**Kick-off: quadcopter drone with HD camera**

Our customer is a brand that sells online to first-time pilots. They want a small quadcopter that sends 720p video to a phone, flown from their existing 2.4 GHz hand transmitter. Most buyers will crash it in the first week, and every unit travels by parcel. Plan for 100,000 a year.

What it must do:

- Hover for 0.12 h (about 7 minutes) on one charge, from a 3.7 V battery, drawing about 18 W. It carries nothing but its camera.
- Keep enough thrust in reserve to climb and to catch a bad manoeuvre.
- Answer the transmitter at 100 m in the open.
- Let the user set the camera by hand from level to at least 25 degrees down. It must stay where it is set.
- Let the user change the battery without tools.

Limits:

- No more than 350 x 350 mm in plan and 90 mm high, ready to fly, so that it ships assembled in a flat carton.
- No more than 160 g ready to fly.

Abuse:

- When it drifts into a flat wall, leaning up to 20 degrees, the blades must not touch the wall.
- A landing that slides sideways puts about 20 N on one side of the landing gear. Nothing may stay bent.
- A blocked rotor must be shut off within half a second.
- The packed product must survive a 1 m drop on any face. The battery must pass UN 38.3 for transport.
- It is used indoors and outdoors in dry, calm weather.

Returns: the brand's service desk has one small cross-head screwdriver. Propellers, landing gear and camera must be replaceable with that and bare hands.

The maker is a general consumer-products factory with its own toolroom. It machines, moulds, casts, presses and prints, works sheet and wire, paints and plates, and assembles electronics. Outside suppliers cover motors, batteries, radio modules, fasteners, bearings, gears, rubber and foam.

The designer's answer:

I draw the aircraft belly up, as it is assembled. Heights are from the seam between the shells, positive toward the belly.

**1. Mass and lift**

I first guessed 120 g ready to fly. With its wires the design comes to about 140 g, so I size the drives for that. Each rotor then lifts 0.140 x 9.81 / 4 = 0.34 N in hover. I want about half as much again for climbing.

**2. Propeller size sets the plan**

Ideal hover power falls in proportion to propeller diameter, so the plan limit should be well used. With 30 mm between neighbouring discs and 9 mm from blade tip to the outside of a guard, the width is twice the diameter plus 48 mm.

- 150 mm propellers would fill the whole 350 mm.
- 65 mm propellers would double the motors' 16 W and cut the flight to about 4 minutes.
- I take 135 mm, on rotor shafts 165 mm apart. The aircraft is about 318 mm wide, which leaves room for packing.

**3. Geared motors**

Hover takes about 4.8 mN m at each rotor. An 8 x 20 mm coreless motor gives 0.775 mN m/A and bears 1.8 A continuously. Driving the propeller directly would take 4.8 / 0.775 = 6.2 A, so it needs a gear.

One spur stage of 10 to 55 teeth, module 0.3, gives 5.5 to 1 on 9.75 mm centres. At 85% efficiency and 0.12 A idle current:

| | Motor current | Rotor torque |
|---|---|---|
| Hover | 1.44 A | 4.8 mN m |
| Rated | 1.6 A | 5.3 mN m |
| Limit set by the board | 2.1 A | 7.1 mN m |

Thrust follows torque, so the limit gives about 210 g in all, 1.5 times 140 g. It lies above the motor's continuous rating and is for bursts only. The board doesn't time these yet and has to.

**4. One moulding holds each drive**

If the shells held motor and shaft separately, their fit would set the gear centres. Instead a PA6 mount carries the motor and both bushes. Three ribs, 0.2 mm tight, grip the can, and the thin tube bends between them, to keep the grip when the nylon is warm or damp; what creep leaves of it has to be tested.

- The 2 mm shaft, in 420 stainless steel, runs in two flanged bronze bushes. Their outer faces are 17.3 mm apart. With 0.04 mm of play, a blade tip wanders 0.04 / 17.3 x 67.5 = 0.16 mm.
- The acetal wheel's hub carries the lift on one bush flange. An acetal collar faces the other, with 0.5 mm of end play.
- The pinion is PA6, because unlike plastics wear each other less.
- The wheel lies open on the belly side. A cage foot, 17 mm high, stands outboard of it to take a tilted landing.

**5. Two shells as the structure**

A load-bearing frame under a cosmetic cover would carry its weight twice. Two ABS shells with 0.9 mm walls, closed at the seam, make box-section arms. Fourteen screws join them, and eight more clamp the mounts. All are driven from the belly, so the top stays clean. A smoked SAN canopy is glued into the top.

**6. Keeping blades off walls**

A full ring round each rotor would add mass where the discs face each other and no wall can reach. Each PP guard covers only the outer quarter, on three spokes. Against a side wall it stands about 8 mm beyond the blade tips. The rim there lies some 14 mm from the blade plane, so a tip reaches the wall only at about 30 degrees of lean (atan 8.4 / 14.1).

**7. Landing gear that gives**

Two PP skids stand 31.7 mm off the belly and leave 9 mm under the lens head at full tilt. Their legs are hollow on the inner face. The wall along the window thickens from 0.7 mm at the sole to about 3 mm at the root, where a sideways push bends most.

**8. Battery and camera share a door**

A sealed-in cell would ground the user while it charges. A removable 650 mAh pouch of 43 x 25 x 9 mm lies in a bay in the belly. Its door turns on two steel pins and is held by a moulded U latch with a finger tab. The camera sits on the door, since both want the middle of the belly. It swings with the door, and its lead has a loop for that.

Two heels stop the door at 95 degrees. The lens head turns through 30 degrees on trunnions, and a foam pad holds its setting.

**9. Power and wiring**

Hover takes about 4.4 A for the motors (4 x 1.44 A at 76% duty) and 0.5 A for the rest: 4.9 x 3.7 = 18 W. The cell then lasts 0.65 / 4.9 = 0.13 h.

The flight board reads each motor's current at a shunt, limits it to 2.1 A, and stops all four motors when a blocked rotor keeps it there for 0.2 s. A 31 mm wire, a quarter wave at 2.4 GHz, is the receiver's aerial. Combs in the belly and a fork on each mount keep the leads in place while the top goes on.

**Making**

- Shells, door, canopy, light lenses, mounts, gears, collars, propellers, spinners, guards, skids, camera case and lens head: injection moulded. At 100,000 a year the moulds are shared over enough pieces. Most walls are near 1 mm, and faces along the pull are drafted where fit allows.
- Top shell: fed from inside by a post that is drilled away, so no gate shows. Screw bosses are cored down to the skin.
- Shells and door painted silver, spinners plated.
- Rotor shafts: cold-headed, knurled, hardened, then ground where they run.
- Circuit boards: FR4, etched and soldered. Foam pads: die-cut.
- Bought: motors in clockwise and anticlockwise pairs, bushes, cell, plugs, switch, camera board, lens module, aerials, hinge pins, and 1.4 mm tapping screws in two lengths.

**Assembly**

1. Put lenses, light boards, camera socket, switch board and flight board into the belly shell.
2. Build each drive: bushes into the mount, motor with pinion, shaft with wheel, then the collar.
3. Seat the four drives feet first, plug in the leads and press them into combs and forks.
4. Glue the canopy into the top shell, close the shells and drive the screws.
5. Fit guards, propellers, spinners and skids.
6. Lay in the battery plugs and the cell.
7. Build the camera, screw it to the door, pin the door to the belly and plug in the camera.

For service, a spinner pulls off and one screw frees the propeller. Two screws free a skid, on the right with the door open. Two screws inside the open door and one plug free the camera.

**Check against the brief**

| Target | Verdict |
|---|---|
| 350 x 350 x 90 mm | Met: about 317 x 318 x 81 mm |
| 160 g | Met on estimate: about 140 g; to be weighed |
| 0.12 h, 3.7 V, 18 W | To be flown: by calculation 0.12 h takes about 90% of the cell, a thin margin; if it falls short, the cell must grow |
| Thrust reserve | 1.5 times 140 g by calculation, but only from 3.6 V at the motors; reserve on a low cell to be worked out and tested |
| 100 m range, 720p video | To be tested; the brand's transmitter protocol is still to be asked for |
| Camera 25 degrees down | Met: 30 degrees; hold of the pad to be tested |
| Battery without tools | Met by layout: latch and plug work by hand; force on the latch and its fatigue to be tested |
| Wall at 20 degrees of lean | Met by geometry, to about 30 degrees; flex of the guard to be tested |
| 20 N sideways on a skid | Not shown: estimated to yield from about 23 N; weakest section and a push at one end to be worked out, then tested |
| Blocked rotor | Set to 0.2 s; to be tested. Missed below 23% duty (2.1 x 0.4 / 3.7), where the current stays under the limit: the board needs another cut-off there |
| 1 m packed drop, UN 38.3 | To be tested, the drop once a carton is designed |
| First-week crashes | Not shown; arms, guards and gears to be crash-tested |
| Service with one screwdriver | Met by layout for propellers, skids and camera; pull of the spinners to be tested |

Trade-offs, all but the motor change still open:

- The guards stop walls, not fingers or twigs. The brand has yet to say whether it wants full rings.
- The open gears can pick up grit; the mount needs a cover.
- A motor change means taking off propellers and guards and opening 22 more screws.
- Full throttle draws 4 x 2.1 + 0.5 = 8.9 A through a battery plug rated for 9 A. That is within its rating but with almost no margin, so its heating has to be tested.

design.py (build123d, millimetres) builds the pieces and their assembly, and ends with product, the parts list, where each made piece names the folder of its shop programs. Its other words: bodies: what moves as one, the first standing still; joins: how the copies of a body hold; joints: a tree, each at 0 in the pose drawn; after: joints that move first; holds_by: the pair that keeps a setting, or hand, or load; stops: copies that meet at the end of a range; couples: gears, screws, belts and cables; cables: drawn only; order: each copy with the way it comes from, and how far; show: about six seconds of the product at work; limbs: a latch, tab or flap that bends as part of its piece; yearly: how many are made in a year; spec: the ratings, loads, sizes and flows of such a product; drives: what moves each axis; tools: tool points with their payload; balances: it walks, flies, swims or balances. Part 1 of 3:

FILE: design.py
import math
from bisect import bisect
from functools import cache
from itertools import accumulate

from build123d import *


# The aircraft lies on its back with its nose toward -y. Heights are measured from the seam between the shells, positive toward the belly.
# Along an arm, u runs outward from the rotor shaft and v across it, positive toward the waist.
SEAM = 37  # height of the seam when the aircraft rests on its spinners
ROTOR_XY = 82.5
ARM = ROTOR_XY * math.sqrt(2)
CORNERS = {"front left": (-1, -1), "front right": (1, -1), "rear right": (1, 1), "rear left": (-1, 1)}
BLADE_ANGLES = {"front left": 11, "front right": -14, "rear right": 41, "rear left": 8}
BELLY, TOP = 1, -1
WALL, SKIN = 1, 0.9  # walls in general, and those of the two shells, the camera's base and the lens head
DRAFT = 1

# Fuselage: y, half width, depth of the top, depth of the belly, fullness of the top, fullness of the belly
FUSELAGE = [(-63, 1.8, 1.4, 1, 2, 2), (-62, 4.8, 3.7, 2.4, 2, 2), (-59.5, 8.8, 6.6, 4, 2, 2), (-54, 13.8, 10.2, 6.6, 2, 2.1), (-46, 18, 14, 9.4, 1.9, 2.4), (-35, 21, 18.4, 11.5, 1.9, 3.2),
            (-20, 22.5, 22, 12.4, 2.1, 4), (2, 23, 24, 12.4, 2.2, 5), (20, 22.5, 23.4, 12.4, 2.3, 5), (36, 20.5, 21, 12.2, 2.6, 4), (47, 17, 18.6, 10.4, 3, 3),
            (54, 13.4, 16.4, 6.8, 3.2, 2.5), (57.5, 10, 13.4, 3.8, 3.2, 2.3), (59, 6, 8.5, 1.8, 3, 2.2)]
# Wing, which is a front and a rear arm in one sweep: y, inner x, outer x, depth of the top, depth of the belly
WING = [(0, 1, 31.5, 13.5, 11.2), (10, 1.5, 34, 13.3, 11.1), (20, 3, 40, 12.6, 10.6), (30, 7, 48, 11.4, 9.5), (40, 19, 56.2, 9.8, 7.8), (48, 33.5, 62.4, 8.7, 6.5),
        (57, 46.5, 69.5, 7.7, 5.6), (67, 57.6, 78.7, 7.1, 5.1), (78, 68.4, 89.2, 6.8, 5)]
WING_FULLNESS = (2.3, 2.7)
BLEND = 8  # between wing and fuselage
# Keel under the nose: y, half width, depth
KEEL, KEEL_FULLNESS = [(-61, 2.6, 2.4), (-58, 4.6, 5.4), (-54, 6.2, 7.5), (-46, 8.4, 10.4), (-35, 11, 12.3), (-26, 12.5, 12.9)], 4

# Pod; its axis is turned from the diagonal toward nose or tail by POD_SKEW
POD_SKEW = 5
POD_R, POD_CENTRE, POD_BACK, POD_BACK_HALF = 13.4, 2, -22.5, 9.3
POD_FACE, POD_FACE_BACK, POD_TOP = 9, -17.6, -7.6
BEAD, BEAD_H = 0.45, 0.9  # round each pod, on either side of the seam
STEP_H, STEP_U, ISLAND_R = -3.3, 3, 9.8  # seat of the guard
HOUSING_BACK, HOUSING_R, HOUSING_TOP, HOUSING_CHAMFER = -20, 6.4, -19.5, 2
HOUSING_SLOTS, HOUSING_RIB = [-16.5, -13.8, -11.1, -8.4], -15.2
TOWER_R, TOWER_TOP = 4.6, -13.6
DUCT_BACK, DUCT_HALF, DUCT_TOP = -29, 4.4, -9.3

# Gearing, 10 to 55
MODULE, PINION_TEETH, WHEEL_TEETH, SHIFT, BACKLASH = 0.3, 10, 55, 0.4, 0.1
MOTOR_U = -MODULE * (PINION_TEETH + WHEEL_TEETH) / 2

# Drive
MOTOR_D, MOTOR_L, MOTOR_SHAFT, MOTOR_NOSE_D, MOTOR_WIRE = 8, 20, 1, 3, 0.8  # coreless motor 8 x 20
DECK = 4  # the motor's front face, and the mount's deck from there
MOTOR_TUBE_END, MOTOR_TUBE_D, MOTOR_BORE_D, MOTOR_RIBS, BEARING_TUBE_END, BEARING_TUBE_D = -5, 10.2, 8.4, 3, -11.3, 5.8
SHAFT_D, SHAFT_END_D, SHAFT_END = 2, 1.8, -19.5
BUSH_D, BUSH_L, BUSH_FLANGE_D, BUSH_FLANGE, BUSH_SEAT = 4, 3, 5, 0.5, 2.7
WHEEL_HUB, WHEEL_FACE, WHEEL_WIDTH = DECK + WALL + BUSH_FLANGE + 0.05, 8.2, 2
PINION_H, PINION_WIDTH = 5.6, 3.4  # flush with the end of the motor's shaft
END_FLOAT = 0.5  # of the rotor between its bushes
COLLAR_START = BEARING_TUBE_END - BUSH_FLANGE - END_FLOAT + 0.05
COLLAR_D, SPIGOT_D, SPIGOT_FLATS, SPIGOT_L = 4.8, 3.6, 2.9, 4.5
KNURLED, PINION_GRIP, BUSH_GRIP, MOTOR_GRIP = 0.04, 0.05, 0.1, 0.2  # interference: on knurled or grooved steel, of the pinion, of the bushes, and of the ribs round the motor
WELL_R, WELL_BORE_R, WELL_BACK_R = 10.1, 9.05, 4.7  # the mount's gear well
MOUNT_POST, MOUNT_LUG_R = (6.4, 0), 12.4  # the shells hold the mount's front between a post and two lugs
DECK_HOLE_D, MOTOR_CHAMFER = 5.4, 0.4
DECK_WINDOW_D, DECK_WINDOW_R, DECK_WINDOW_ANGLES = 5, 5.9, (50, 115, -115, -50)
FOOT_TOP, FOOT_BACK, FOOT_WINDOW_HALF = 26, 4.2, 6.6
FOOT_WINDOWS = [(9.4, 14.8), (16.5, 23)]

# Propeller: radius, leading edge, trailing edge, their heights, thickness, camber
HUB_D, HUB_START, HUB_END, HUB_SEAT, HUB_MID = 5.7, -23, -30, -29, -28.3
BLADE_ROOT = [(2, 1.7, -1.7, HUB_MID, HUB_MID, 2, 0), (5.5, 3.2, -3.8, -28.9, -27, 1.7, 0.1), (11, 4.5, -9, -29.3, -25, 1.3, 0.5), (16.5, 5.2, -14.2, -29.4, -23.4, 1.15, 0.9)]
BLADE = [BLADE_ROOT[-1], (33.5, 5.1, -11.6, -29.2, -24.4, 1, 0.9), (50.5, 4.4, -9, -28.9, -25.4, 0.9, 0.7), (67.5, 3.3, -6.3, -28.5, -26.3, 0.85, 0.4)]
BLADE_TIP_R = 5
BLADE_EDGE = 0.7
SPINNER_D, SPINNER_FLANGE_D, SPINNER_SEAT_D, SPINNER_SEAT_L = 6.3, 7.4, 4.5, 2
SPINNER_RIBS, SPINNER_CRUSH = 10, 0.09  # crush ribs on the propeller

# Guard
GUARD_R, GUARD_SPAN, GUARD_SPOKE_ANGLE = 75.5, 44, 35.5
GUARD_H, GUARD_RISE, GUARD_TILT = -5.7, 16, 0.39  # height of the spokes' roots; how far the rim's middle stands toward the propeller; slope of the rim
GUARD_BAND_R, GUARD_SPOKE_ROOT = 12.6, (5.2, 10)
GUARD_PEGS, PEG_D = [(6.5, 9.2), (6.5, -9.2)], 1.6

# Screws, 1.4 mm thread-forming
SCREW_D, PILOT_D, CLEAR_D, SCREW_WELL_D, BOSS_D = 1.4, 1.1, 1.6, 2.9, 3.2
ARM_SCREWS = [(-77, -2.7), (-51.5, -6), (-53, 9.4)]
NOSE_SCREW = (0, -56)
TAIL_SCREW, TAIL_DROP = (0, 52), 3  # its boss on the belly reaches past the seam, so that the top's is short enough to core
POD_SCREWS = [(-14.5, 5.7), (-14.5, -5.7)]
GUARD_SCREW = (12.5, 0)
SPIGOT, SHELL_SEAT, POD_SEAT, GUARD_SEAT = 0.8, 2.4, DECK + 2.2, 1
TOP_BOSS_D, BOSS_PLAY, LEAD_IN = 2.8, 0.15, 0.3
CORE_PIN_D, CORE_PIN_DRAFT, CORE_PIN_L = 1.2, 0.55, 12.5  # the top's pilots; they narrow to the pilot's size within the screw's reach
FEED, FEED_D, FEED_FLOOR, FEED_DRILL, DRILL_POINT = (0, 7), 4.5, -23, 5, 118  # what the drill leaves of the feed post inside the crown

# Vents, lights and canopy
ARM_VENTS, ARM_VENT_W = [(-79.3, 5), (-74.2, 3.8), (-69.2, 2.8)], 1.4  # u, length
SIDE_VENT_X, SIDE_VENT_Y, SIDE_VENT_PITCH, SIDE_VENTS = (23, 26), 4.5, 4.4, 6
LENS_U, LENS_L, LENS_W, LENS_SEAT, LENS_TOPS = -48, 30.5, 7, 2.6, (8.6, 5.9)
LENS_PINS, LENS_PIN_D, LIGHT_FINGER = [(-17.3, 0), (17.3, 0)], 1.4, (LENS_U, -1.2)
CANOPY_SIDE = [(0, -51.5), (5.5, -48), (11.5, -38.5), (15.5, -25), (17, -10), (18.2, -1), (19.8, 6), (19.8, 17.5)]
CANOPY_BACK = [(17.8, 17.5), (13, 5), (8.5, -7), (0, -12.5)]
CANOPY_SEAT, CANOPY_OPENING = 0.85, [(2, -48.5), (5.5, -45.5), (10.3, -37.5), (14, -25), (15.6, -10), (16.9, -1), (18.2, 6), (15.2, 6), (12.8, 0), (9.8, -8), (3.5, -13.6)]
ARM_PANEL = [(27, 14.5), (31.5, 14.5), (46, 38), (44, 40.5), (26, 26)]
TAIL_FIN = [(3, 38), (7, 38), (9.5, 55), (5, 56)]
CROWN_PANEL = [(3, 2), (4.5, 4), (4.5, 11), (1.6, 12), (2.2, 24), (0.8, 37)]  # half of the hatch on the crown and of the ridge behind it
STRAKE = [(17.5, 19), (20.7, 28), (19.5, 37), (15.9, 48), (11.3, 55), (6, 57.3), (0, 57.9)]  # the shoulder round the tail, from the canopy's tips
STRAKE_LEVELS = [(-3, 0), (-12, 0.3), (-15.5, 1.8)]  # height, inset

# Combs in the belly that keep the wires of each arm off rim and bosses: u, and v and width of each slot
MOTOR_WAY, LIGHT_WAY, LIGHT_WIRE = 5.4, 3.2, 0.5
COMBS = [(-71.2, [(LIGHT_WAY, 2 * LIGHT_WIRE), (MOTOR_WAY, 2 * MOTOR_WIRE)]), (-31, [(MOTOR_WAY, 2 * MOTOR_WIRE)])]
WIRE_H, FORK_REACH = 2, 6.7  # height of the wires in the combs; how far the fork on the mount stands behind the motor's axis

# Battery door and bay
DOOR_HALF, DOOR_BACK, DOOR_H, DOOR_ARC_Y, DOOR_ARC_R, DOOR_GAP = 14.7, 32.2, 11.8, -45, 16, 0.2
DOOR_SLOTS = [(-28.5, 11), (-22, 9.3), (-15.5, 9)]  # y, inner x
HINGE_Y, HINGE_H, HINGE_R, HINGE_X, HINGE_PIN_D, HINGE_PIN_L, DOOR_SWING = -35, 11, 1.8, 10.6, 1.5, 8, 95
HEEL_STOP, HEEL_FRONT = (-29.7, 10.2), 2.6  # y and height of the ledges that the heels under the door's knuckles meet
FRAME_H, RAIL_X = 12.6, 18
LATCH_HALF, LATCH_Y, LATCH_FOOT, LATCH_CATCH = 6, 26.1, 1, 0.7
LATCH_ROOT, LATCH_BEND, LATCH_LEG = 1.7, 1.5, 1.2  # thickness of the fixed leg, the bend and the free leg
THUMB_HALF, THUMB_REACH, THUMB_H = 3.2, 3, 16.2  # the latch's finger tab
EAR_X, EAR_STOP = 7.5, 29.6  # the latch's ears, and the shoulders of the belly that end its stroke
FLANGE_X, FLANGE_Y, FLANGE_H = 13.4, (-30, -10), 7.6  # ribs under the door, from its hinge
BAY_HALF, BAY_FRONT, BAY_BACK, BAY_FLOOR = 13.2, -27.2, 28.3, 1.4
BAY_WINDOWS, BAY_WINDOW_HALF, BOARD_REST = [(-25, -11.5), (1, 15)], 9, (0, -2)  # the floor is closed over all solder tails
BAY_SIDE_WINDOWS = [(-29.5, -9.5, 9.2), (-4.5, 20.5, 8.5)]  # from y, to y, height; the door's ribs hang into the front pair
LEAD_WINDOW = (9, 12.8, 25.4, 29.4)  # the battery lead enters the bay through its rear wall
BATTERY_SOCKET, BATTERY_WIRE = (5.6, 22.6), 1.3  # the mated plugs lie loose behind the cell
CELL_L, CELL_W, CELL_T, CELL_Y, CELL_PAD_X = 43, 25, 9, -5, 9.2
PLINTH_HALF, PLINTH_Y, PLINTH_H = 7, (-18, LATCH_Y + LATCH_ROOT), 15.3  # it carries the camera's weight to the latch's root

# Skid, before it is toed out: arcs across (x, height) and outlines from the side (y, height)
SKID_SEAT, SKID_ROOT, SKID_SOLE, SKID_TOE, SKID_BAR, SKID_WALL = 12, 15.5, 43.7, 3.5, (18.6, 25), 0.7
SKID_INNER, SKID_OUTER, SKID_BOW = [(19.6, 11), (31.3, 30), (36.2, 46)], [(25.6, 11), (36.4, 29), (41.2, 46)], 280
SKID_FRONT, SKID_BACK = [(-9.5, 12.5), (-31.5, 25.5), (-45, SKID_SOLE)], [(24.5, 12.5), (31.7, 23), (34.6, 37.7)]
SKID_WINDOW_FRONT, SKID_WINDOW_BACK = [(-24, 37), (-18.6, 24.3), (-3, 15.4)], [(14, 15.4), (23, 23.5), (25.2, 37)]
SKID_HEEL = 38
SKID_CHANNEL, SKID_RIB = 17, 28.5  # heights at which the legs' hollows begin and are crossed
SKID_HAUNCHES = [(-24, 37), (-18.6, 20.5), (-3, 11)], [(14, 11), (23, 19.5), (25.2, 37)]  # the legs' wall along the window bears a landing, and thickens toward the root by these arcs
SKID_CHANNEL_R = 0.6  # the corners at which the hollows begin
SKID_POCKETS = [(-41, -35, 2.8), (-34.2, -13, 5.8), (-12.2, 15, 5.8), (15.8, 33, 5.8), (33.8, 36.8, 4)]  # from y, to y, depth
SKID_SCREWS, SKID_PEG, SKID_ROOT_POCKETS = [(21.6, -3), (21.6, 15)], (21.6, 6), [(-8, -5.2), (-0.8, 4.4), (7.6, 12.8), (17.2, 23)]

# Camera, about its own split line: y, half width, depth of the base, depth of the cover
CAMERA_H = 25.5
CAMERA = [(-27, 12.6, 8.5, 5.6), (-26.2, 13.4, 9.2, 6.3), (-24, 14, 9.6, 6.8), (-10, 14, 9.7, 7), (12, 14, 9.7, 7), (21, 13.3, 9.3, 6.6), (27, 11.2, 8, 5.4), (30, 7.5, 5.4, 3.5)]
CAMERA_FULLNESS = {BELLY: 3, TOP: 2.5}
CAMERA_SCREWS, CAMERA_WELL, CAMERA_WELL_D, CAMERA_BOARD_H = [(0, -7), (0, 16)], (0, 2), 5.4, -4
CAMERA_LUG_Y, CAMERA_FOOT_Y, CAMERA_LEAD_Y, CAMERA_SEAT, COVER_WALL = (12, 18), (-16, 19), -19.5, 1.2, 1.1
HEAD_Y, HEAD_R, HEAD_NOSE, HEAD_LUG, HEAD_TILT, TRUNNION_D, LENS_D = -23.5, 7, 7.6, (9, 1.7), 30, 3, 5.2
SENSOR_W, SENSOR_Y, SENSOR_PLAY, RIBBON_W, RIBBON_T, HEAD_LUG_HALF = 7.8, (-2, 1), 0.05, 6, 0.3, 4.2
HEAD_PIN, HEAD_PIN_D = (5.1, -3.5), 1
AERIAL_X, AERIAL_Y, AERIAL_D, AERIAL_L, AERIAL_STUB_D = 19, -12, 6, 23, 2.6
CAMERA_SOCKET, GROMMET_X, GROMMET_D = (20.4, -15.8), 13.5, 3.6
PAD, PAD_Y, PAD_SEAT = (5, 3.2, 2), HEAD_Y + 0.3, -8.3  # friction pad and its place under the lens head

# Boards
BOARD_W, BOARD_L, BOARD_T, BOARD_Y, BOARD_H, BOARD_HOLE_D = 41, 36, 0.8, 8, -3, 1.7
BOARD_SCREWS = [(x, BOARD_Y + y) for x in (-17.5, 17.5) for y in (-15, 15)]
MOTOR_SOCKETS = {name: (10.5 * x, BOARD_Y + 14.5 * y) for name, (x, y) in CORNERS.items()}
LIGHT_SOCKETS = {name: (17.5 * x, BOARD_Y + 8 * y) for name, (x, y) in CORNERS.items()}
CAMERA_HEADER, SWITCH_SOCKET, POWER_PADS, BAROMETER, RADIO_AERIAL = (17.5, BOARD_Y), (-17.5, BOARD_Y), (2.5, 21.5), (-10.5, BOARD_Y), (0, -8.3)
SWITCH_Y, SWITCH_H, SWITCH_BOARD, SWITCH_SCREWS, SWITCH_PADS = 42, 4.4, (22, 10), [(-8.3, 0), (8.3, 0)], [(-1, -3.6), (1, -3.6)]
SWITCH_PINS, SWITCH_LEGS, SWITCH_TRAVEL = [(-2, 0), (0, 0), (2, 0)], [(-4.1, 0), (4.1, 0)], 2
LIGHT_BOARD, LIGHT_PADS, LIGHT_HOLE_D = (38.4, 4.2, 0.8), [(-11.5, 0), (-9.3, 0)], 1.6
FOAM, FOAM_CORNER = (6, 6, 3), 0.8
WIRE_AERIAL = (0.6, 4, 27)  # a quarter wave: diameter, rise, run
# Sockets: length, width, height; how far the plug stands out; pitch
EH_2, PICO_2, PICO_3, BT_2, CAMERA_3 = (7.5, 3.8, 6, 2.1, 2.5), (4.25, 3.2, 4.2, 1.5, 1.25), (5.5, 3.2, 4.2, 1.5, 1.25), (6.4, 3.6, 7, 6, 3), (5.6, 3.4, 6, 5.5, 1.25)
TAIL_D, TAIL_L, TAIL_HOLE_D = 0.64, 3.2, 1  # solder tails of the JST EH sockets


def section(y, x0, x1, high, n, foot, slope, rake):
    """An arch at y, from x0 to x1 at height foot, reaching to high. n: 2 an ellipse, 3 full, 6 nearly square. Its legs lean in by slope and its plane by rake, for draft."""
    x, half, high = (x0 + x1) / 2, (x1 - x0) / 2, high - foot
    lean = min(slope * abs(high), 0.6 * half)
    turns = [k * math.pi / 400 for k in range(401)]
    rise = [abs(math.sin(t)) ** (2 / n) if 0 < k < 400 else 0 for k, t in enumerate(turns)]
    fine = [Vector(x + (half - lean * r) * math.copysign(abs(math.cos(t)) ** (2 / n), math.cos(t)), y - rake * abs(high) * r, foot + high * r) for t, r in zip(turns, rise)]
    run = [0, *accumulate((b - a).length for a, b in zip(fine, fine[1:]))]
    spots = [(bisect(run, s := run[-1] * k / 12) - 1, s) for k in range(1, 12)]
    points = [fine[0], *(fine[i] + (fine[i + 1] - fine[i]) * ((s - run[i]) / (run[i + 1] - run[i])) for i, s in spots), fine[-1]]
    ways = [Vector(-lean, -way * rake * abs(high), way * high).normalized() * (run[-1] / 12) for way in (1, -1)]
    return Wire([Edge.make_spline(points, ways, parameters=list(range(13)), scale=False), Edge.make_line((x0, y, foot), (x1, y, foot))])


def even(rows, count):
    """Rows at even steps, on curves that pass through the given ones and never overshoot them."""
    steps = [math.hypot(b[0] - a[0], max(abs(v - u) for u, v in zip(a[1:4], b[1:4]))) for a, b in zip(rows, rows[1:])]
    rates = [[(v - u) / h for u, v in zip(a, b)] for a, b, h in zip(rows, rows[1:], steps)]
    slopes = [rates[0], *([2 * p * q / (p + q) if p * q > 0 else 0 for p, q in zip(a, b)] for a, b in zip(rates, rates[1:])), rates[-1]]
    out = []
    for i in range(count):
        s, k = i * sum(steps) / (count - 1), 0
        while k < len(steps) - 1 and s > steps[k]:
            s, k = s - steps[k], k + 1
        t, h = s / steps[k], steps[k]
        out.append([(1 + 2 * t) * (1 - t) ** 2 * a + t * (1 - t) ** 2 * h * p + t * t * (3 - 2 * t) * b + t * t * (t - 1) * h * q for a, b, p, q in zip(rows[k], rows[k + 1], slopes[k], slopes[k + 1])])
    return out


def half_body(rows, side, depth=0, count=25):
    """A smooth solid along y on one side of z = 0, through rows (y, x0, x1, height, fullness). With depth: what lies that far under its surface, reaching a little past z = 0."""
    rows, arches = even(rows, count), []
    for k, (y, x0, x1, high, n) in enumerate(rows):
        a, b = rows[max(k - 1, 0)], rows[min(k + 1, count - 1)]
        left, right, rise = (way * (b[i] - a[i]) / (b[0] - a[0]) for i, way in ((1, -1), (2, 1), (3, 1)))
        mean = (left + right) / 2
        shift = {0: depth, count - 1: -depth}.get(k, depth * mean / math.hypot(1, mean))
        inset = lambda slope: depth * math.hypot(1, slope) - shift * slope
        lean = math.tan(math.radians(2 * DRAFT)) * min(math.hypot(1, max(abs(left), abs(right))), 4)
        rake = math.tan(math.radians(2 * DRAFT)) * (2 * y - rows[0][0] - rows[-1][0]) / (rows[-1][0] - rows[0][0])
        arches.append(section(y + shift, x0 + inset(left), x1 - inset(right), side * (high - inset(rise)), n, -0.1 * side * bool(depth), lean, rake))
    return Solid.make_loft(arches)


def prism(outline, z0, z1, draft=DRAFT):
    """The outline at z0, drawn to z1; it narrows on the way by the draft."""
    with BuildPart() as part:
        extrude(Plane.XY.offset(z0) * outline, abs(z1 - z0), dir=(0, 0, math.copysign(1, z1 - z0)), taper=draft)
    return part.part


def post(at, d, z0, z1, draft=DRAFT):
    """A round of diameter d at z0, drawn to z1; it narrows on the way by the draft."""
    base = Plane((at[0], at[1], z0), x_dir=(0.8, 0.6, 0), z_dir=(0, 0, z1 - z0))
    if not draft:
        return Solid.make_cylinder(d / 2, abs(z1 - z0), base)
    return Solid.make_cone(d / 2, d / 2 - abs(z1 - z0) * math.tan(math.radians(draft)), abs(z1 - z0), base)


def panel(x0, x1, y0, y1, r=0):
    with BuildSketch() as sketch:
        with Locations(((x0 + x1) / 2, (y0 + y1) / 2)):
            RectangleRounded(abs(x1 - x0), abs(y1 - y0), r) if r else Rectangle(abs(x1 - x0), abs(y1 - y0))
    return sketch.sketch


def slot(a, b, width):
    with BuildSketch() as sketch:
        with Locations(((a[0] + b[0]) / 2, (a[1] + b[1]) / 2)):
            SlotCenterToCenter(math.dist(a, b), width, rotation=math.degrees(math.atan2(b[1] - a[1], b[0] - a[0])))
    return sketch.sketch


def pear(u0, r0, u1, r1):
    """Two circles on the x axis, u0 behind u1, and the tangents between them."""
    s = (r0 - r1) / (u1 - u0)
    c = math.sqrt(1 - s * s)
    a, b = (u0 + r0 * s, r0 * c), (u1 + r1 * s, r1 * c)
    with BuildSketch() as sketch:
        with BuildLine():
            ThreePointArc(a, (u0 - r0, 0), (a[0], -a[1]))
            Line((a[0], -a[1]), (b[0], -b[1]))
            ThreePointArc((b[0], -b[1]), (u1 + r1, 0), b)
            Line(b, a)
        make_face()
    return sketch.sketch


def bullet(back, half, centre, r):
    """A circle on the x axis, and its tangents back to a square end."""
    a = math.atan2(half, back - centre) - math.acos(r / math.hypot(half, back - centre))
    x, y = centre + r * math.cos(a), r * math.sin(a)
    with BuildSketch() as sketch:
        with BuildLine():
            ThreePointArc((x, -y), (centre + r, 0), (x, y))
            Polyline((x, y), (back, half), (back, -half), (x, -y))
        make_face()
    return sketch.sketch


def on_arm(corner, u, v=0):
    """x and y of a place on an arm."""
    return (corner[0] * (ARM + u + v) / math.sqrt(2), corner[1] * (ARM + u - v) / math.sqrt(2))


def pod_place(corner, skew=POD_SKEW):
    return Location(on_arm(corner, 0), math.degrees(math.atan2(corner[1], corner[0])) + skew * corner[0] * corner[1])


PODS = [pod_place(corner) for corner in CORNERS.values()]
LIGHTS = [pod_place(corner, 0) * Location((LENS_U, 0)) for corner in CORNERS.values()]
SHELL_SCREWS = [on_arm(corner, *at) for corner in CORNERS.values() for at in ARM_SCREWS] + [NOSE_SCREW, TAIL_SCREW]
DROPS = {at: TAIL_DROP * (at == TAIL_SCREW) for at in SHELL_SCREWS}
SKIDS = {way: Location((0, 0, 0), way * SKID_TOE) for way in (1, -1)}


def under_skid(way, at):
    return tuple((SKIDS[way] * Location((way * at[0], at[1]))).position)[:2]


def at_pods(*shapes):
    return [place * shape for place in PODS for shape in shapes]


def polygon(points, grow=0):
    with BuildSketch() as sketch:
        with BuildLine():
            Polyline(*points, close=True)
        make_face()
        if grow:
            offset(amount=grow, kind=Kind.INTERSECTION)
    return sketch.sketch


def rod(start, way, d, length):
    return Solid.make_cylinder(d / 2, length, Plane(start, z_dir=way))


@cache
def hull(side, depth=0):
    """Fuselage and wings on one side of the seam, blended, and ended inside the pods."""
    half = side == BELLY
    fuselage = half_body([(y, -w, w, rest[half], rest[2 + half]) for y, w, *rest in FUSELAGE], side, depth, 41)
    wing = half_body([(way * y, x0, x1, rest[half], WING_FULLNESS[half]) for way, rows in ((-1, WING[:0:-1]), (1, WING)) for y, x0, x1, *rest in rows], side, depth)
    with BuildPart() as part:
        add([fuselage, wing, wing.mirror(Plane.YZ)])
        fillet([e for e in part.edges() if e.bounding_box().size.Z > 3 and e.bounding_box().size.Y > 30], BLEND + depth)
        with Locations(*PODS):
            with Locations((POD_FACE_BACK + 2 * depth, 0, 0)):
                Box(40, 40, 40, align=(Align.MIN, Align.CENTER, Align.CENTER), mode=Mode.SUBTRACT)
    return part.part


def pod_bead(side):
    return prism(bullet(POD_BACK + 1, POD_BACK_HALF + BEAD + 0.15, POD_CENTRE, POD_R + BEAD), 0, side * BEAD_H, 15)


@cache
def belly_pod(depth=0):
    past = 0.3 * bool(depth)
    lean = math.atan2(POD_FACE_BACK - POD_BACK, POD_FACE)
    with BuildPart() as pod:
        add(prism(bullet(POD_BACK - 1, POD_BACK_HALF - depth, POD_CENTRE, POD_R - depth), -past, POD_FACE - depth, 3))
        split(bisect_by=Plane((POD_BACK, 0, 0), z_dir=(math.cos(lean), 0, -math.sin(lean))).offset(depth))
        if not depth:
            fillet([e for e in pod.edges() if e.bounding_box().max.Z > POD_FACE - 0.1 and e.length > 5 and e.bounding_box().size.Z < 0.1], 0.6)
            add(pod_bead(BELLY))
    return pod.part


@cache
def top_pod(depth=0):
    """The top of a pod with the guard's seat, the motor housing, the bearing tower and the duct for the leads."""
    past = 0.3 * bool(depth)
    with BuildPart() as housing:
        add(prism(bullet(HOUSING_BACK + depth, HOUSING_R - depth, MOTOR_U, HOUSING_R - depth), POD_TOP + 3, HOUSING_TOP + depth, 1.5))
        chamfer(housing.edges().group_by(Axis.Z)[0], HOUSING_CHAMFER - 0.6 * depth, 0.6 * (HOUSING_CHAMFER - 0.6 * depth))
    with BuildPart() as duct:
        add(prism(panel(DUCT_BACK + depth, HOUSING_BACK + 3, depth - DUCT_HALF, DUCT_HALF - depth), -3, DUCT_TOP + depth, 4))
        chamfer(duct.edges().group_by(Axis.Z)[0], 1.4 - 0.6 * depth)
    with BuildPart() as pod:
        add(prism(bullet(POD_BACK + depth, POD_BACK_HALF - depth, POD_CENTRE, POD_R - depth), past, POD_TOP + depth, 5))
        fillet([e for e in pod.edges().group_by(Axis.Z)[0] if e.center().X > POD_BACK + 3], 3.4 - depth)
        with BuildPart(mode=Mode.SUBTRACT):
            add(prism(panel(STEP_U - depth, 30, -20, 20), STEP_H + depth, POD_TOP - 1, -DRAFT))
            add(post((0, 0), 2 * (ISLAND_R - depth), STEP_H + depth, POD_TOP - 1), mode=Mode.SUBTRACT)
        if not depth:
            add([pod_bead(TOP), prism(panel(HOUSING_RIB - 0.5, HOUSING_RIB + 0.5, -HOUSING_R - 0.4, HOUSING_R + 0.4), POD_TOP + 3, HOUSING_TOP + HOUSING_CHAMFER + 1)])
        add([housing.part, duct.part, prism(pear(MOTOR_U, HOUSING_R - 0.8 - depth, 0, TOWER_R - depth), POD_TOP + 2, TOWER_TOP + depth, 1.5)])
    return pod.part


def door_outline(grow=0, front=HINGE_Y):
    with BuildSketch() as sketch:
        add(panel(-DOOR_HALF - grow, DOOR_HALF + grow, front - grow, DOOR_BACK + grow))
        with Locations((0, DOOR_ARC_Y)):
            Circle(DOOR_ARC_R - grow, mode=Mode.SUBTRACT)
    return sketch.sketch


@cache
def belly_skin(depth=0):
    """The belly shell as a solid, taken at a depth under its outside, with the door's seat, the battery bay and the wells of the screws."""
    well_d = SCREW_WELL_D + 2 * depth
    floor = lambda seat, boss_end: {0: seat, SKIN: boss_end}.get(depth, (seat + max(boss_end, SPIGOT)) / 2 if seat > GUARD_SEAT else seat / 2)
    with BuildPart() as pod:
        add(belly_pod(depth))
        add([post(at, well_d, floor(POD_SEAT, DECK + WALL), 12, -0.6) for at in POD_SCREWS], mode=Mode.SUBTRACT)
        add(post(GUARD_SCREW, well_d, floor(GUARD_SEAT, -1), 12, -0.6), mode=Mode.SUBTRACT)
    with BuildPart() as skin:
        add([hull(BELLY, depth), *at_pods(pod.part)])
        add(half_body([(y, -w, w, high, KEEL_FULLNESS) for y, w, high in KEEL], BELLY, depth, 13))
        if not depth:
            add(prism(door_outline(DOOR_GAP + WALL, HINGE_Y - HINGE_R - 0.7), 8, FRAME_H))
            for way in (1, -1):
                add(prism(panel(way * DOOR_HALF, way * RAIL_X, HINGE_Y, DOOR_BACK, 0.5), 8.5, SKID_SEAT))
                add(prism(panel(way * DOOR_HALF, way * (HINGE_X + HINGE_PIN_L), HINGE_Y - 2.3, HINGE_Y + 2.3), 7.2, HINGE_H + 2))  # knuckle
        add([SKIDS[way] * prism(panel(way * (SKID_BAR[0] + 0.4 + depth), way * (26 - depth), SKID_FRONT[0][0] - 0.5 + depth, SKID_BACK[0][0] + 0.5 - depth, 1), 7, SKID_SEAT - depth) for way in SKIDS])
        with BuildPart(mode=Mode.SUBTRACT):
            add(prism(door_outline(DOOR_GAP + depth), DOOR_H - depth, 14, 0))
            add(prism(panel(-BAY_HALF - depth, BAY_HALF + depth, BAY_FRONT - depth, BAY_BACK + depth, 0.8 + depth), BAY_FLOOR - depth, 13, -DRAFT))
            for way in (1, -1):
                reach = HINGE_R + 0.3 + depth
                add(prism(panel(way * (HINGE_X - 1 - depth), way * (DOOR_HALF + DOOR_GAP + depth), HINGE_Y - reach - 0.8, FLANGE_Y[0] + 0.3 + depth), HINGE_H - reach, 14, 0))
                add(prism(panel(way * (BAY_HALF - 0.6 - depth), way * (DOOR_HALF + DOOR_GAP + depth), HINGE_Y, FLANGE_Y[1] + 0.3 + depth), HINGE_H - reach, 14, 0))
        add([post(at, well_d, floor(SHELL_SEAT, -1), 14, -0.6) for at in SHELL_SCREWS], mode=Mode.SUBTRACT)
    return skin.part


def latch_window():
    """The latch passes through it, hooks under its rear edge, and is stopped by its shoulders."""
    half, ears, rear = LATCH_HALF + 0.4, EAR_X + 0.4, DOOR_BACK + DOOR_GAP - 0.2
    side = [(half, LATCH_Y - 0.6), (half, EAR_STOP + 0.2), (ears, EAR_STOP + 0.2), (ears, rear)]
    return prism(polygon(side + [(-x, y) for x, y in side[::-1]]), -0.5, 14, -0.8)


def tail_well(depth=0):
    return post(TAIL_SCREW, SCREW_WELL_D + 2 * depth, SHELL_SEAT + 0.5, SHELL_SEAT - TAIL_DROP - depth, 0.6)


def heel_slots():
    """The door's heels swing through them and stop under their rear ledges."""
    return [prism(panel(way * (HINGE_X - 0.3), way * (DOOR_HALF + DOOR_GAP), HINGE_Y - HEEL_FRONT - 0.3, HEEL_STOP[0] + 1.1), 4, HEEL_STOP[1], 0) for way in (1, -1)]


def bay_side_windows():
    return [prism(panel(way * (BAY_HALF - 0.4), way * (BAY_HALF + 2), *ys), -0.5, h, 2) for way in (1, -1) for *ys, h in BAY_SIDE_WINDOWS]


def comb(corner, u, slots):
    across_arm = lambda u0, u1, v0, v1: polygon([on_arm(corner, *at) for at in ((u0, v0), (u1, v0), (u1, v1), (u0, v1))][::-corner[0] * corner[1]])
    (first, first_width), (last, last_width) = slots[0], slots[-1]
    with BuildPart() as plate:
        add(prism(across_arm(u - 0.35, u + 0.35, first - first_width / 2 - 0.8, last + last_width / 2 + 0.8), 0.2, 11, -0.6))
        add([prism(across_arm(u - 1, u + 1, v - width / 2, v + width / 2), WIRE_H + 0.5, 0, -0.6) for v, width in slots], mode=Mode.SUBTRACT)
    return plate.part


@cache
def make_belly_shell():
    """Belly, arm troughs and pod rings, with the battery bay and the posts for the boards."""
    skid_screws = [under_skid(way, at) for way in SKIDS for at in SKID_SCREWS]
    switch_screws = [(x, SWITCH_Y + y) for x, y in SWITCH_SCREWS]
    socket = [CAMERA_SOCKET[0] - CAMERA_3[1] / 2, CAMERA_SOCKET[0] + CAMERA_3[1] / 2, CAMERA_SOCKET[1] - CAMERA_3[0] / 2, CAMERA_SOCKET[1] + CAMERA_3[0] / 2]
    grown = lambda by: panel(*(v + by * way for v, way in zip(socket, (-1, 1, -1, 1))))
    with BuildPart() as room:
        add(belly_skin(SKIN))
        standing = [post(at, BOSS_D, SWITCH_H, 13, -DRAFT) for at in switch_screws] + [post(at, BOSS_D, SKID_SEAT - 5.5, 13, -DRAFT) for at in skid_screws]
        standing += [post(at, BOSS_D, -1, 13, -0.6) for at in BOARD_SCREWS] + [light * post(at, 2.4, LENS_SEAT + 1, 9, -0.6) for light in LIGHTS for at in LENS_PINS]
        add([*standing, prism(grown(WALL), SKID_SEAT - CAMERA_3[2] + 0.5, 13, -DRAFT)], mode=Mode.SUBTRACT)
        add([prism(panel(x, math.copysign(BAY_HALF + 0.6, x), y - 0.45, y + 0.45), 1.5, 13, -0.6) for x, y in BOARD_SCREWS], mode=Mode.SUBTRACT)
        add([comb(corner, *row) for corner in CORNERS.values() for row in COMBS], mode=Mode.SUBTRACT)
    vents = [slot(on_arm(corner, u, ARM_SCREWS[0][1] + way * 3.6), on_arm(corner, u + 0.3 * length, ARM_SCREWS[0][1] + way * (3.6 + length)), ARM_VENT_W)
             for corner in CORNERS.values() for u, length in ARM_VENTS for way in (1, -1)]
    with BuildPart() as shell:
        add(belly_skin())
        add(room.part, mode=Mode.SUBTRACT)
        add([post(at, BOSS_D - 0.05, 0.5, BOARD_H, 0.6) for at in BOARD_SCREWS] + [light * post(at, LENS_PIN_D, 1.2, LENS_SEAT + 1.5, 0) for light in LIGHTS for at in LENS_PINS])
        add([post(BOARD_REST, 2.7, BAY_FLOOR - 0.5, BOARD_H, 2), post(TAIL_SCREW, SCREW_WELL_D + 2 * SKIN - 0.1, 0.5, -TAIL_DROP, 0.6)])
        add([prism(panel(x - 0.5, x + 0.5, CELL_Y + CELL_L / 2 + 0.6, CELL_Y + CELL_L / 2 + 2.6), BAY_FLOOR - 0.2, BAY_FLOOR + 3) for x in (-4, 9)])  # stops for the cell
        openings = [prism(vent, 2, 13, 0) for vent in vents]
        openings += at_pods(prism(pear(MOTOR_U, WELL_BACK_R + 0.1, 0, WELL_R + 0.1), 10, -1, -0.6))
        openings += [light * prism(slot(((LENS_W - LENS_L) / 2, 0), ((LENS_L - LENS_W) / 2, 0), LENS_W + 0.2), 2, 10, 0) for light in LIGHTS]
        openings += [prism(panel(-BAY_WINDOW_HALF, BAY_WINDOW_HALF, *ys, 2), 0, 3, 0) for ys in BAY_WINDOWS] + [latch_window(), *heel_slots(), *bay_side_windows(), prism(grown(0.05), 4, 13, 0)]
        openings += [prism(panel(*LEAD_WINDOW), -0.5, 14, -0.8), prism(panel(-2.5, 2.5, SWITCH_Y - 1.25, SWITCH_Y + 1.25), 8, 14, 0), tail_well()]
        add(openings, mode=Mode.SUBTRACT)
        holes = [post(at, CLEAR_D, -1 - drop, 8, 0) for at, drop in DROPS.items()] + at_pods(*(post(at, CLEAR_D, -1, 8, 0) for at in (*POD_SCREWS, GUARD_SCREW)))
        holes += [post(at, PILOT_D, BOARD_H - 1, BOARD_H + 5.8, 0) for at in BOARD_SCREWS] + [post(at, PILOT_D, SWITCH_H - 1, SWITCH_H + 5.8, 0) for at in switch_screws]
        holes += [post(at, PILOT_D, 4, 13, 0) for at in skid_screws] + [post(under_skid(way, SKID_PEG), 2.2, 8, 13, 0) for way in SKIDS]
        add(holes + [rod((way * (DOOR_HALF - 1), HINGE_Y, HINGE_H), (way, 0, 0), HINGE_PIN_D - KNURLED / 2, 5.5) for way in (1, -1)], mode=Mode.SUBTRACT)
        add([post(at, TOP_BOSS_D + BOSS_PLAY, -1 - drop, SPIGOT - drop, 0) for at, drop in DROPS.items()], mode=Mode.SUBTRACT)
    return shell.part


def canopy_outline(grow=0):
    flank, notch = [(-x, y) for x, y in CANOPY_SIDE[:0:-1]] + CANOPY_SIDE, CANOPY_BACK + [(-x, y) for x, y in CANOPY_BACK[-2::-1]]
    grown = lambda curve: [curve @ (k / 30) + ((curve % (k / 30)).cross(Vector(0, 0, 1)) + Vector(0, k in (0, 30))) * grow for k in range(31)]
    with BuildSketch() as sketch:
        with BuildLine():
            side, back = (Spline(*grown(Edge.make_spline(points))) for points in (flank, notch))
            Line(side @ 1, back @ 0)
            Line(back @ 1, side @ 0)
        make_face()
    return sketch.sketch


def canopy_cap(grow, depth):
    """What lies over the canopy's outline, down to a depth under the skin."""
    return prism(canopy_outline(grow), -5, -27, 0).cut(hull(TOP, depth))


def strake(depth=0):
    """The shoulder that runs from the canopy's tips round the tail."""
    line = Edge.make_spline([Vector(x, y) for x, y in STRAKE + [(-x, y) for x, y in STRAKE[-2::-1]]])
    levels = []
    for h, inset in STRAKE_LEVELS:
        edge = Edge.make_spline([line @ (k / 30) - (line % (k / 30)).cross(Vector(0, 0, 1)) * (inset + depth) + Vector(0, 0, h + depth * (h == STRAKE_LEVELS[-1][0])) for k in range(31)])
        levels.append(Wire([edge, Edge.make_line(edge @ 1, edge @ 0)]))
    return Solid.make_loft(levels, ruled=True)


@cache
def top_skin(depth=0):
    """The top shell as a solid, taken at a depth under its outside, with the canopy's seat."""
    with BuildPart() as skin:
        add([hull(TOP, depth), strake(depth), *at_pods(top_pod(depth))])
        add(canopy_cap(0.1 + depth, CANOPY_SEAT + depth), mode=Mode.SUBTRACT)
    return skin.part


def housing_slots():
    return [prism(panel(u - 0.55, u + 0.55, -8, 8), HOUSING_TOP + 2.8, HOUSING_TOP - 1, -DRAFT) for u in HOUSING_SLOTS]


def boss_end(at, start, end):
    """The free end of a boss of the top shell, with its lead-in."""
    r, tip = TOP_BOSS_D / 2 - 0.02, TOP_BOSS_D / 2 - 0.07
    return turned([(0, start), (r, start), (tip, end - LEAD_IN), (tip - LEAD_IN, end), (0, end)]).moved(Location(at))


def core_pin(at, mouth, end):
    return post(at, CORE_PIN_D, mouth, end, CORE_PIN_DRAFT)


def feed_stub():
    r = FEED_D / 2
    return turned([(0, FEED_FLOOR), (0, FEED_FLOOR - 0.6), (r + 0.05, FEED_FLOOR - 0.6), (r, FEED_FLOOR + r / math.tan(math.radians(DRILL_POINT / 2)))]).moved(Location(FEED))


@cache
def make_top_shell():
    """Back, arm tops and pods with their ribbed motor housings. The bosses are cored down to the skin."""
    fingers = [on_arm(corner, *LIGHT_FINGER) for corner in CORNERS.values()]  # they hold each light board on its lens
    with BuildPart() as room:
        add(top_skin(SKIN))
        cored = [post(at, TOP_BOSS_D, -0.5 - drop, -20, -0.6).cut(core_pin(at, SPIGOT - drop, SPIGOT - drop - CORE_PIN_L)) for at, drop in DROPS.items()]
        add(cored + at_pods(*(post(at, TOP_BOSS_D, -0.5, -20, -0.6) for at in POD_SCREWS), post(GUARD_SCREW, CLEAR_D + 2 * SKIN, 1, POD_TOP, -0.8)), mode=Mode.SUBTRACT)
        add(at_pods(post(MOUNT_POST, 1.9, 1, POD_TOP - 1, -0.8)), mode=Mode.SUBTRACT)
        add(at_pods(*(post(at, PEG_D + 2 * WALL, -0.6, POD_TOP, -DRAFT) for at in GUARD_PEGS)) + [post(at, 1.7, 1, -20, -DRAFT) for at in fingers], mode=Mode.SUBTRACT)
        add(at_pods(*(prism(panel(MOTOR_U - 0.45, MOTOR_U + 0.45, way * 2.6, way * HOUSING_R), DECK - MOTOR_L - 0.3, -20, -DRAFT) for way in (1, -1))), mode=Mode.SUBTRACT)  # stops behind the motors
    with BuildPart() as relief:
        add([prism(polygon([(way * x, -y) for x, y in ARM_PANEL]), -5, -20, 0) for way in (1, -1)] + [prism(polygon([(way * x, y) for x, y in TAIL_FIN]), -10, -25, 0) for way in (1, -1)])
        add(prism(polygon(CROWN_PANEL + [(-x, y) for x, y in CROWN_PANEL[::-1]]), -15, -26, 0))
        add(hull(TOP, -0.3), mode=Mode.INTERSECT)
        add(hull(TOP, SKIN / 2), mode=Mode.SUBTRACT)
    opening = prism(polygon(CANOPY_OPENING + [(-x, y) for x, y in CANOPY_OPENING[::-1]]), -5, -27, 0)
    with BuildPart() as shell:
        add([top_skin(), relief.part])
        add(room.part, mode=Mode.SUBTRACT)
        add([boss_end(at, -0.7 - drop, SPIGOT - drop) for at, drop in DROPS.items()] + at_pods(*(boss_end(at, -0.7, DECK) for at in POD_SCREWS), post(MOUNT_POST, 1.85, -0.5, DECK, 0.8)))
        add([feed_stub(), *(post(at, 1.65, -0.5, LENS_SEAT - LIGHT_BOARD[2]) for at in fingers)])
        openings = [prism(slot((way * SIDE_VENT_X[0], y), (way * SIDE_VENT_X[1], y), 1.4), -5, -20, 0)
                    for way in (1, -1) for y in (SIDE_VENT_Y + SIDE_VENT_PITCH * (k - (SIDE_VENTS - 1) / 2) for k in range(SIDE_VENTS))]
        openings += at_pods(*housing_slots(), post((0, 0), COLLAR_D + 1, TOWER_TOP + 2, TOWER_TOP - 1, 0))
        add([opening, *openings, *(prism(slot((way * 2.6, -58.3), (way * 5, -54), 1.2), -3, -14, 0) for way in (1, -1))], mode=Mode.SUBTRACT)
        holes = [core_pin(at, SPIGOT - drop, -1 - drop) for at, drop in DROPS.items()]
        holes += at_pods(*(core_pin(at, DECK, POD_TOP + SKIN) for at in POD_SCREWS), post(GUARD_SCREW, CLEAR_D, 1, STEP_H - 1, 0), *(post(at, PEG_D + 0.2, 1, STEP_H - 1, 0) for at in GUARD_PEGS))
        add(holes, mode=Mode.SUBTRACT)
    return shell.part


@cache
def make_canopy():
    """A smoked pane that lies in the top shell's rebate; the board's status light shows through it."""
    with BuildPart() as pane:
        add(prism(canopy_outline(), -5, -27, 0))
        add(hull(TOP, -0.03), mode=Mode.INTERSECT)
        add(hull(TOP, CANOPY_SEAT - 0.03), mode=Mode.SUBTRACT)
    return pane.part


def lens_dome(depth=0):
    half, slope = (LENS_L - LENS_W) / 2, (LENS_TOPS[1] - LENS_TOPS[0]) / LENS_L
    with BuildPart() as dome:
        add(prism(slot((-half, 0), (half, 0), LENS_W - 2 * depth), LENS_SEAT - 0.1 * depth, 12))
        split(bisect_by=Plane((0, 0, sum(LENS_TOPS) / 2 - depth), z_dir=(slope, 0, -1)))
        fillet(dome.faces().sort_by(Axis.Z)[-1].edges(), 0.9 - 0.6 * depth)
    return dome.part


@cache
def make_light_lens():
    with BuildPart() as lens:
        add([lens_dome(), prism(slot(*LENS_PINS, 3.6), LENS_SEAT, LENS_SEAT + 1, 0)])  # tabs
        add([lens_dome(0.8), *(post(at, LIGHT_HOLE_D, 0, 5, 0) for at in LENS_PINS)], mode=Mode.SUBTRACT)
    return lens.part


def plinth(depth=0):
    return prism(panel(depth - PLINTH_HALF, PLINTH_HALF - depth, PLINTH_Y[0] + depth, PLINTH_Y[1] - depth * LATCH_ROOT / WALL, 2.5 - depth), DOOR_H + 0.5 - depth, PLINTH_H - depth, 3)


LATCH_BARB_H, LATCH_MID = DOOR_H - SKIN - 0.05, LATCH_Y + LATCH_ROOT + 0.75


def heel():
    """The outline of the heel under a knuckle; its rear face meets the belly's ledge when the door is open."""
    root, stop = Vector(1.2, -1.3), Vector(HEEL_STOP[0] - HINGE_Y, HEEL_STOP[1] - HINGE_H).rotate(Axis.Z, -DOOR_SWING)
    tip = stop + (stop - root).normalized() * 0.6
    return polygon([(HINGE_Y + y, HINGE_H + h) for y, h in ((-HEEL_FRONT, 0), (0.1 - HEEL_FRONT, tip.Y), (tip.X, tip.Y), (root.X, root.Y), (root.X, 0))])


def latch_sides():
    """What lies between the latch's drafted sides."""
    return prism(panel(-LATCH_HALF, LATCH_HALF, 0, 70), THUMB_H, 0, 0.6)

@cache
def make_battery_door():
    y, foot, back, barb, tab = LATCH_Y, LATCH_FOOT, DOOR_BACK, DOOR_BACK + DOOR_GAP + LATCH_CATCH, DOOR_H + 2.6
    gap_front, gap_back, ramp = y + LATCH_ROOT + 0.15, y + LATCH_ROOT + 1.35, (back - 0.55, LATCH_BARB_H - 3.2)
    with BuildPart() as flange:
        with BuildSketch(Plane.YZ.offset(FLANGE_X)):
            add(polygon([(HINGE_Y, DOOR_H + 0.5), (HINGE_Y, FLANGE_H), (FLANGE_Y[0] + 5, FLANGE_H), (FLANGE_Y[1] - 5, FLANGE_H + 1), (FLANGE_Y[1], DOOR_H - 0.5), (FLANGE_Y[1], DOOR_H + 0.5)]))
        extrude(amount=DOOR_HALF - FLANGE_X)
        add(prism(panel(FLANGE_X, DOOR_HALF, -50, 0), DOOR_H + 0.5, 0, 0.6), mode=Mode.INTERSECT)
        add(prism(panel(HINGE_X, DOOR_HALF, HINGE_Y, FLANGE_Y[0]), HINGE_H - HINGE_R, DOOR_H + WALL, 0))
        add(extrude(Plane.YZ.offset(HINGE_X) * heel(), DOOR_HALF - HINGE_X, dir=(1, 0, 0), mode=Mode.PRIVATE) & prism(panel(HINGE_X, DOOR_HALF, -50, 0), DOOR_H + 0.5, 0, 0.6))
    with BuildPart() as latch:  # a U spring with a barb on either side of its finger tab, and two ears
        with BuildSketch(Plane.YZ):
            add(polygon([(y, DOOR_H + 0.5), (y + 0.25, foot + 0.8), (y + 1, foot), (gap_back + 0.4, foot), (gap_back + LATCH_LEG, foot + 0.9), ramp, (back, LATCH_BARB_H), (back - 0.1, tab), (back - 1.1, tab),
                         (back - LATCH_LEG, LATCH_BARB_H - 0.8), (gap_back, foot + LATCH_BEND), (gap_front, foot + LATCH_BEND), (y + LATCH_ROOT, DOOR_H + 0.5)]))
        extrude(amount=LATCH_HALF, both=True)
        for x in (THUMB_HALF, -LATCH_HALF):
            with BuildSketch(Plane.YZ.offset(x)):
                add(polygon([ramp, (barb, LATCH_BARB_H - 0.8), (barb, LATCH_BARB_H - 0.4), (back, LATCH_BARB_H), (back - 0.8, LATCH_BARB_H - 0.8)]))
            extrude(amount=LATCH_HALF - THUMB_HALF)
        add(latch_sides(), mode=Mode.INTERSECT)
        with BuildSketch(Plane.YZ):
            add(polygon([(back - 0.5, FRAME_H), (back + THUMB_REACH, THUMB_H - 1.2), (back + THUMB_REACH, THUMB_H), (back + THUMB_REACH - 1, THUMB_H), (back - 1.1, tab)]))
        extrude(amount=THUMB_HALF, both=True)
        add(prism(panel(-EAR_X, EAR_X, back - 1.25, back - 0.05), LATCH_BARB_H + 0.1, tab, 0.6))
    with BuildPart() as door:
        add([prism(door_outline(), DOOR_H, DOOR_H + WALL, 0), plinth(), flange.part, flange.part.mirror(Plane.YZ)])
        add([plinth(WALL), prism(panel(-EAR_X - 0.5, EAR_X + 0.5, y + LATCH_ROOT, back + 1), 10, 14, 0), prism(panel(-5, 5, -3.5, 12.5, 1.5), 13, 16, 0)], mode=Mode.SUBTRACT)  # notch and window
        add([latch.part, *(rod((way * HINGE_X, HINGE_Y, HINGE_H), (way, 0, 0), 2 * HINGE_R, DOOR_HALF - HINGE_X) for way in (1, -1))])
        holes = [prism(slot((way * x, at), (way * 12.6, at), 1.4), 10, 14, 0) for at, x in DOOR_SLOTS for way in (1, -1)] + [post(at, CLEAR_D, 13, 16, 0) for at in CAMERA_SCREWS]
        add(holes + [rod((way * (HINGE_X - 0.5), HINGE_Y, HINGE_H), (way, 0, 0), HINGE_PIN_D + 0.2, 6) for way in (1, -1)], mode=Mode.SUBTRACT)
    return door.part


def foot_windows(start, length):
    """The three windows of the cage foot, drawn outward from u = start."""
    (low, rung), (upper, top) = FOOT_WINDOWS
    with BuildPart() as windows:
        with BuildSketch(Plane.YZ.offset(start)):
            add([panel(-FOOT_WINDOW_HALF, FOOT_WINDOW_HALF, upper, top, 1.4), *(panel(way * 0.6, way * FOOT_WINDOW_HALF, low, rung, 1) for way in (1, -1))])
        extrude(amount=length)
    return windows.part


def motor_rib():
    """One of the three ribs that grip the can. The thin tube bends between them, and so keeps its grip when the nylon is warm or damp."""
    r, root = (MOTOR_D - MOTOR_GRIP) / 2, MOTOR_BORE_D / 2 + 0.2
    with BuildPart() as rib:
        with BuildSketch(Plane.XZ):
            add(polygon([(r, DECK), (r, MOTOR_TUBE_END + 1.2), (root, MOTOR_TUBE_END), (root, DECK)]))
        extrude(amount=0.5, both=True)
        add(prism(panel(0, 10, -0.4, 0.4), DECK, MOTOR_TUBE_END), mode=Mode.INTERSECT)
    return rib.part


@cache
def make_motor_mount():
    """Motor tube, bearing tube, gear well and cage foot in one moulding; the shells clamp its ears and lugs."""
    motor, seat = (MOTOR_U, 0), (BUSH_D - BUSH_GRIP) / 2
    with BuildPart() as foot:
        with BuildSketch(Plane.XZ) as side:
            add(polygon([(FOOT_BACK - 0.3, POD_FACE - 1), (12, POD_FACE - 1), (12, FOOT_TOP), (FOOT_BACK + 0.2, FOOT_TOP)]))
            fillet(side.vertices().group_by(Axis.Y)[-1].sort_by(Axis.X)[0], 2.8)
        extrude(amount=12, both=True)
        add(post((0, 0), 2 * WELL_R - 0.14, 0, 30, 0), mode=Mode.INTERSECT)
    with BuildPart() as mount:
        add([prism(pear(MOTOR_U, WELL_BACK_R, 0, WELL_R), DECK, POD_FACE, 0.6), foot.part])
        add([prism(pear(MOTOR_U, WELL_BACK_R - 1.1, 0, WELL_BORE_R), DECK + WALL, FOOT_TOP + 1, -0.7), foot_windows(FOOT_BACK, 8)], mode=Mode.SUBTRACT)
        # Tubes, web, ears, lugs, windows and the fork for the leads
        add([post(motor, MOTOR_TUBE_D, DECK + WALL, MOTOR_TUBE_END, 0.6), post((0, 0), BEARING_TUBE_D, DECK, BEARING_TUBE_END, 0.6), prism(panel(MOTOR_U + 3, -2, -0.5, 0.5), DECK, MOTOR_TUBE_END + 1, 0.6)])
        add([prism(slot(motor, at, 4), DECK, DECK + WALL, 0) for at in POD_SCREWS])
        add([prism(panel(WELL_R - 0.6, MOUNT_LUG_R, -0.55, 0.55), DECK, POD_FACE - SKIN).rotate(Axis.Z, angle) for angle in (45, -45)])
        add([prism(panel(MOTOR_U - FORK_REACH, MOTOR_U - 4, way * MOTOR_WIRE, way * (MOTOR_WIRE + 0.9)), DECK + WALL, MOTOR_TUBE_END, 0.6) for way in (1, -1)])
        windows = [post((DECK_WINDOW_R, 0), DECK_WINDOW_D, DECK - 1, DECK + 2, 0).rotate(Axis.Z, angle) for angle in DECK_WINDOW_ANGLES]
        add([*windows, *(post(at, CLEAR_D, DECK - 1, DECK + 2, 0) for at in POD_SCREWS)], mode=Mode.SUBTRACT)
        # Seats of motor and bushes, with their lead-ins; the motor stops on the deck
        add([post(motor, MOTOR_BORE_D, MOTOR_TUBE_END, DECK, 0.6), post(motor, DECK_HOLE_D, DECK - 1, DECK + 2, 0)], mode=Mode.SUBTRACT)
        add(turned([(0, BEARING_TUBE_END), (seat + 0.15, BEARING_TUBE_END), (seat, BEARING_TUBE_END + 0.3), (seat, BEARING_TUBE_END + BUSH_SEAT), (seat - 0.12, DECK + WALL - BUSH_SEAT),
                    (seat, DECK + WALL - BUSH_SEAT), (seat, DECK + WALL - 0.3), (seat + 0.15, DECK + WALL), (0, DECK + WALL)]), mode=Mode.SUBTRACT)
        with Locations(motor):
            with PolarLocations(0, MOTOR_RIBS):
                add(motor_rib())
    return mount.part


def gear_outline(teeth, shift, thinning, addendum, phase):
    """Involute teeth, 20 degrees; the first tooth's middle lies at phase."""
    pitch, angle = MODULE * teeth / 2, math.radians(20)
    base, tip, root = pitch * math.cos(angle), pitch + MODULE * (addendum + shift), pitch - MODULE * (1.35 - shift)
    involute = lambda a: math.tan(a) - a
    half = lambda r: (MODULE * (math.pi / 2 + 2 * shift * math.tan(angle)) - thinning) / (2 * pitch) + involute(angle) - involute(math.acos(min(base / r, 1)))
    start = max(base, root)
    with BuildSketch() as sketch:
        with BuildLine():
            edges = []
            for k in range(teeth):
                point = lambda r, way, k=k: Vector(r, 0).rotate(Axis.Z, phase + 360 * k / teeth + way * math.degrees(half(r)))
                for way in (-1, 1):
                    edges.append(Edge.make_three_point_arc(*(point(r, way) for r in (start, (start + tip) / 2, tip))))
                    if root < start:
                        edges.append(Edge.make_line(point(root, way), point(start, way)))
                edges += [Edge.make_line(point(tip, -1), point(tip, 1)), Edge.make_line(point(root, 1), point(root, -1, k + 1))]
            add(edges)
        make_face()
    return sketch.sketch


@cache
def make_main_gear():
    with BuildPart() as wheel:
        add(prism(gear_outline(WHEEL_TEETH, -SHIFT, BACKLASH, 1, 180 + 180 / WHEEL_TEETH), WHEEL_FACE - WHEEL_WIDTH, WHEEL_FACE, 0))
        add([post((0, 0), 13.8, WHEEL_FACE + 0.1, WHEEL_FACE - 0.5, 5), post((0, 0), 13.8, WHEEL_FACE - WHEEL_WIDTH - 0.1, WHEEL_FACE - WHEEL_WIDTH + 0.5, 5)], mode=Mode.SUBTRACT)
        add(post((0, 0), 4.2, WHEEL_HUB, WHEEL_FACE, 0))
        with PolarLocations(4.6, 6):
            Cylinder(1.7, 20, mode=Mode.SUBTRACT)
        Cylinder((SHAFT_D - KNURLED) / 2, 20, mode=Mode.SUBTRACT)
    return wheel.part


@cache
def make_pinion():
    with BuildPart() as pinion:
        add(prism(gear_outline(PINION_TEETH, SHIFT, 0, 0.9, 0), PINION_H, PINION_H + PINION_WIDTH, 0))
        Cylinder((MOTOR_SHAFT - PINION_GRIP) / 2, 20, mode=Mode.SUBTRACT)
    return pinion.part


SHAFT_STEP = COLLAR_START - 0.3
SHAFT_PROFILE = [(0, SHAFT_END), (SHAFT_END_D / 2 - 0.2, SHAFT_END), (SHAFT_END_D / 2, SHAFT_END + 0.35), (SHAFT_END_D / 2, SHAFT_STEP), (SHAFT_D / 2, COLLAR_START), (SHAFT_D / 2, WHEEL_FACE),
                 (1.5, WHEEL_FACE), (1.5, WHEEL_FACE + 0.4), (1.3, WHEEL_FACE + 0.6), (0, WHEEL_FACE + 0.6)]


def turned(profile):
    with BuildPart() as part:
        with BuildSketch(Plane.XZ):
            add(polygon(profile))
        revolve()
    return part.part


@cache
def make_rotor_shaft():
    """Headed, hardened and ground, with knurls for the gear and the collar; the thinner end passes the bushes."""
    return turned(SHAFT_PROFILE)


def spigot(play=0):
    with BuildSketch() as sketch:
        Circle((SPIGOT_D + play) / 2)
        Rectangle(SPIGOT_FLATS + play, 5, mode=Mode.INTERSECT)
    return prism(sketch.sketch, HUB_START, HUB_START - SPIGOT_L, 0.6)
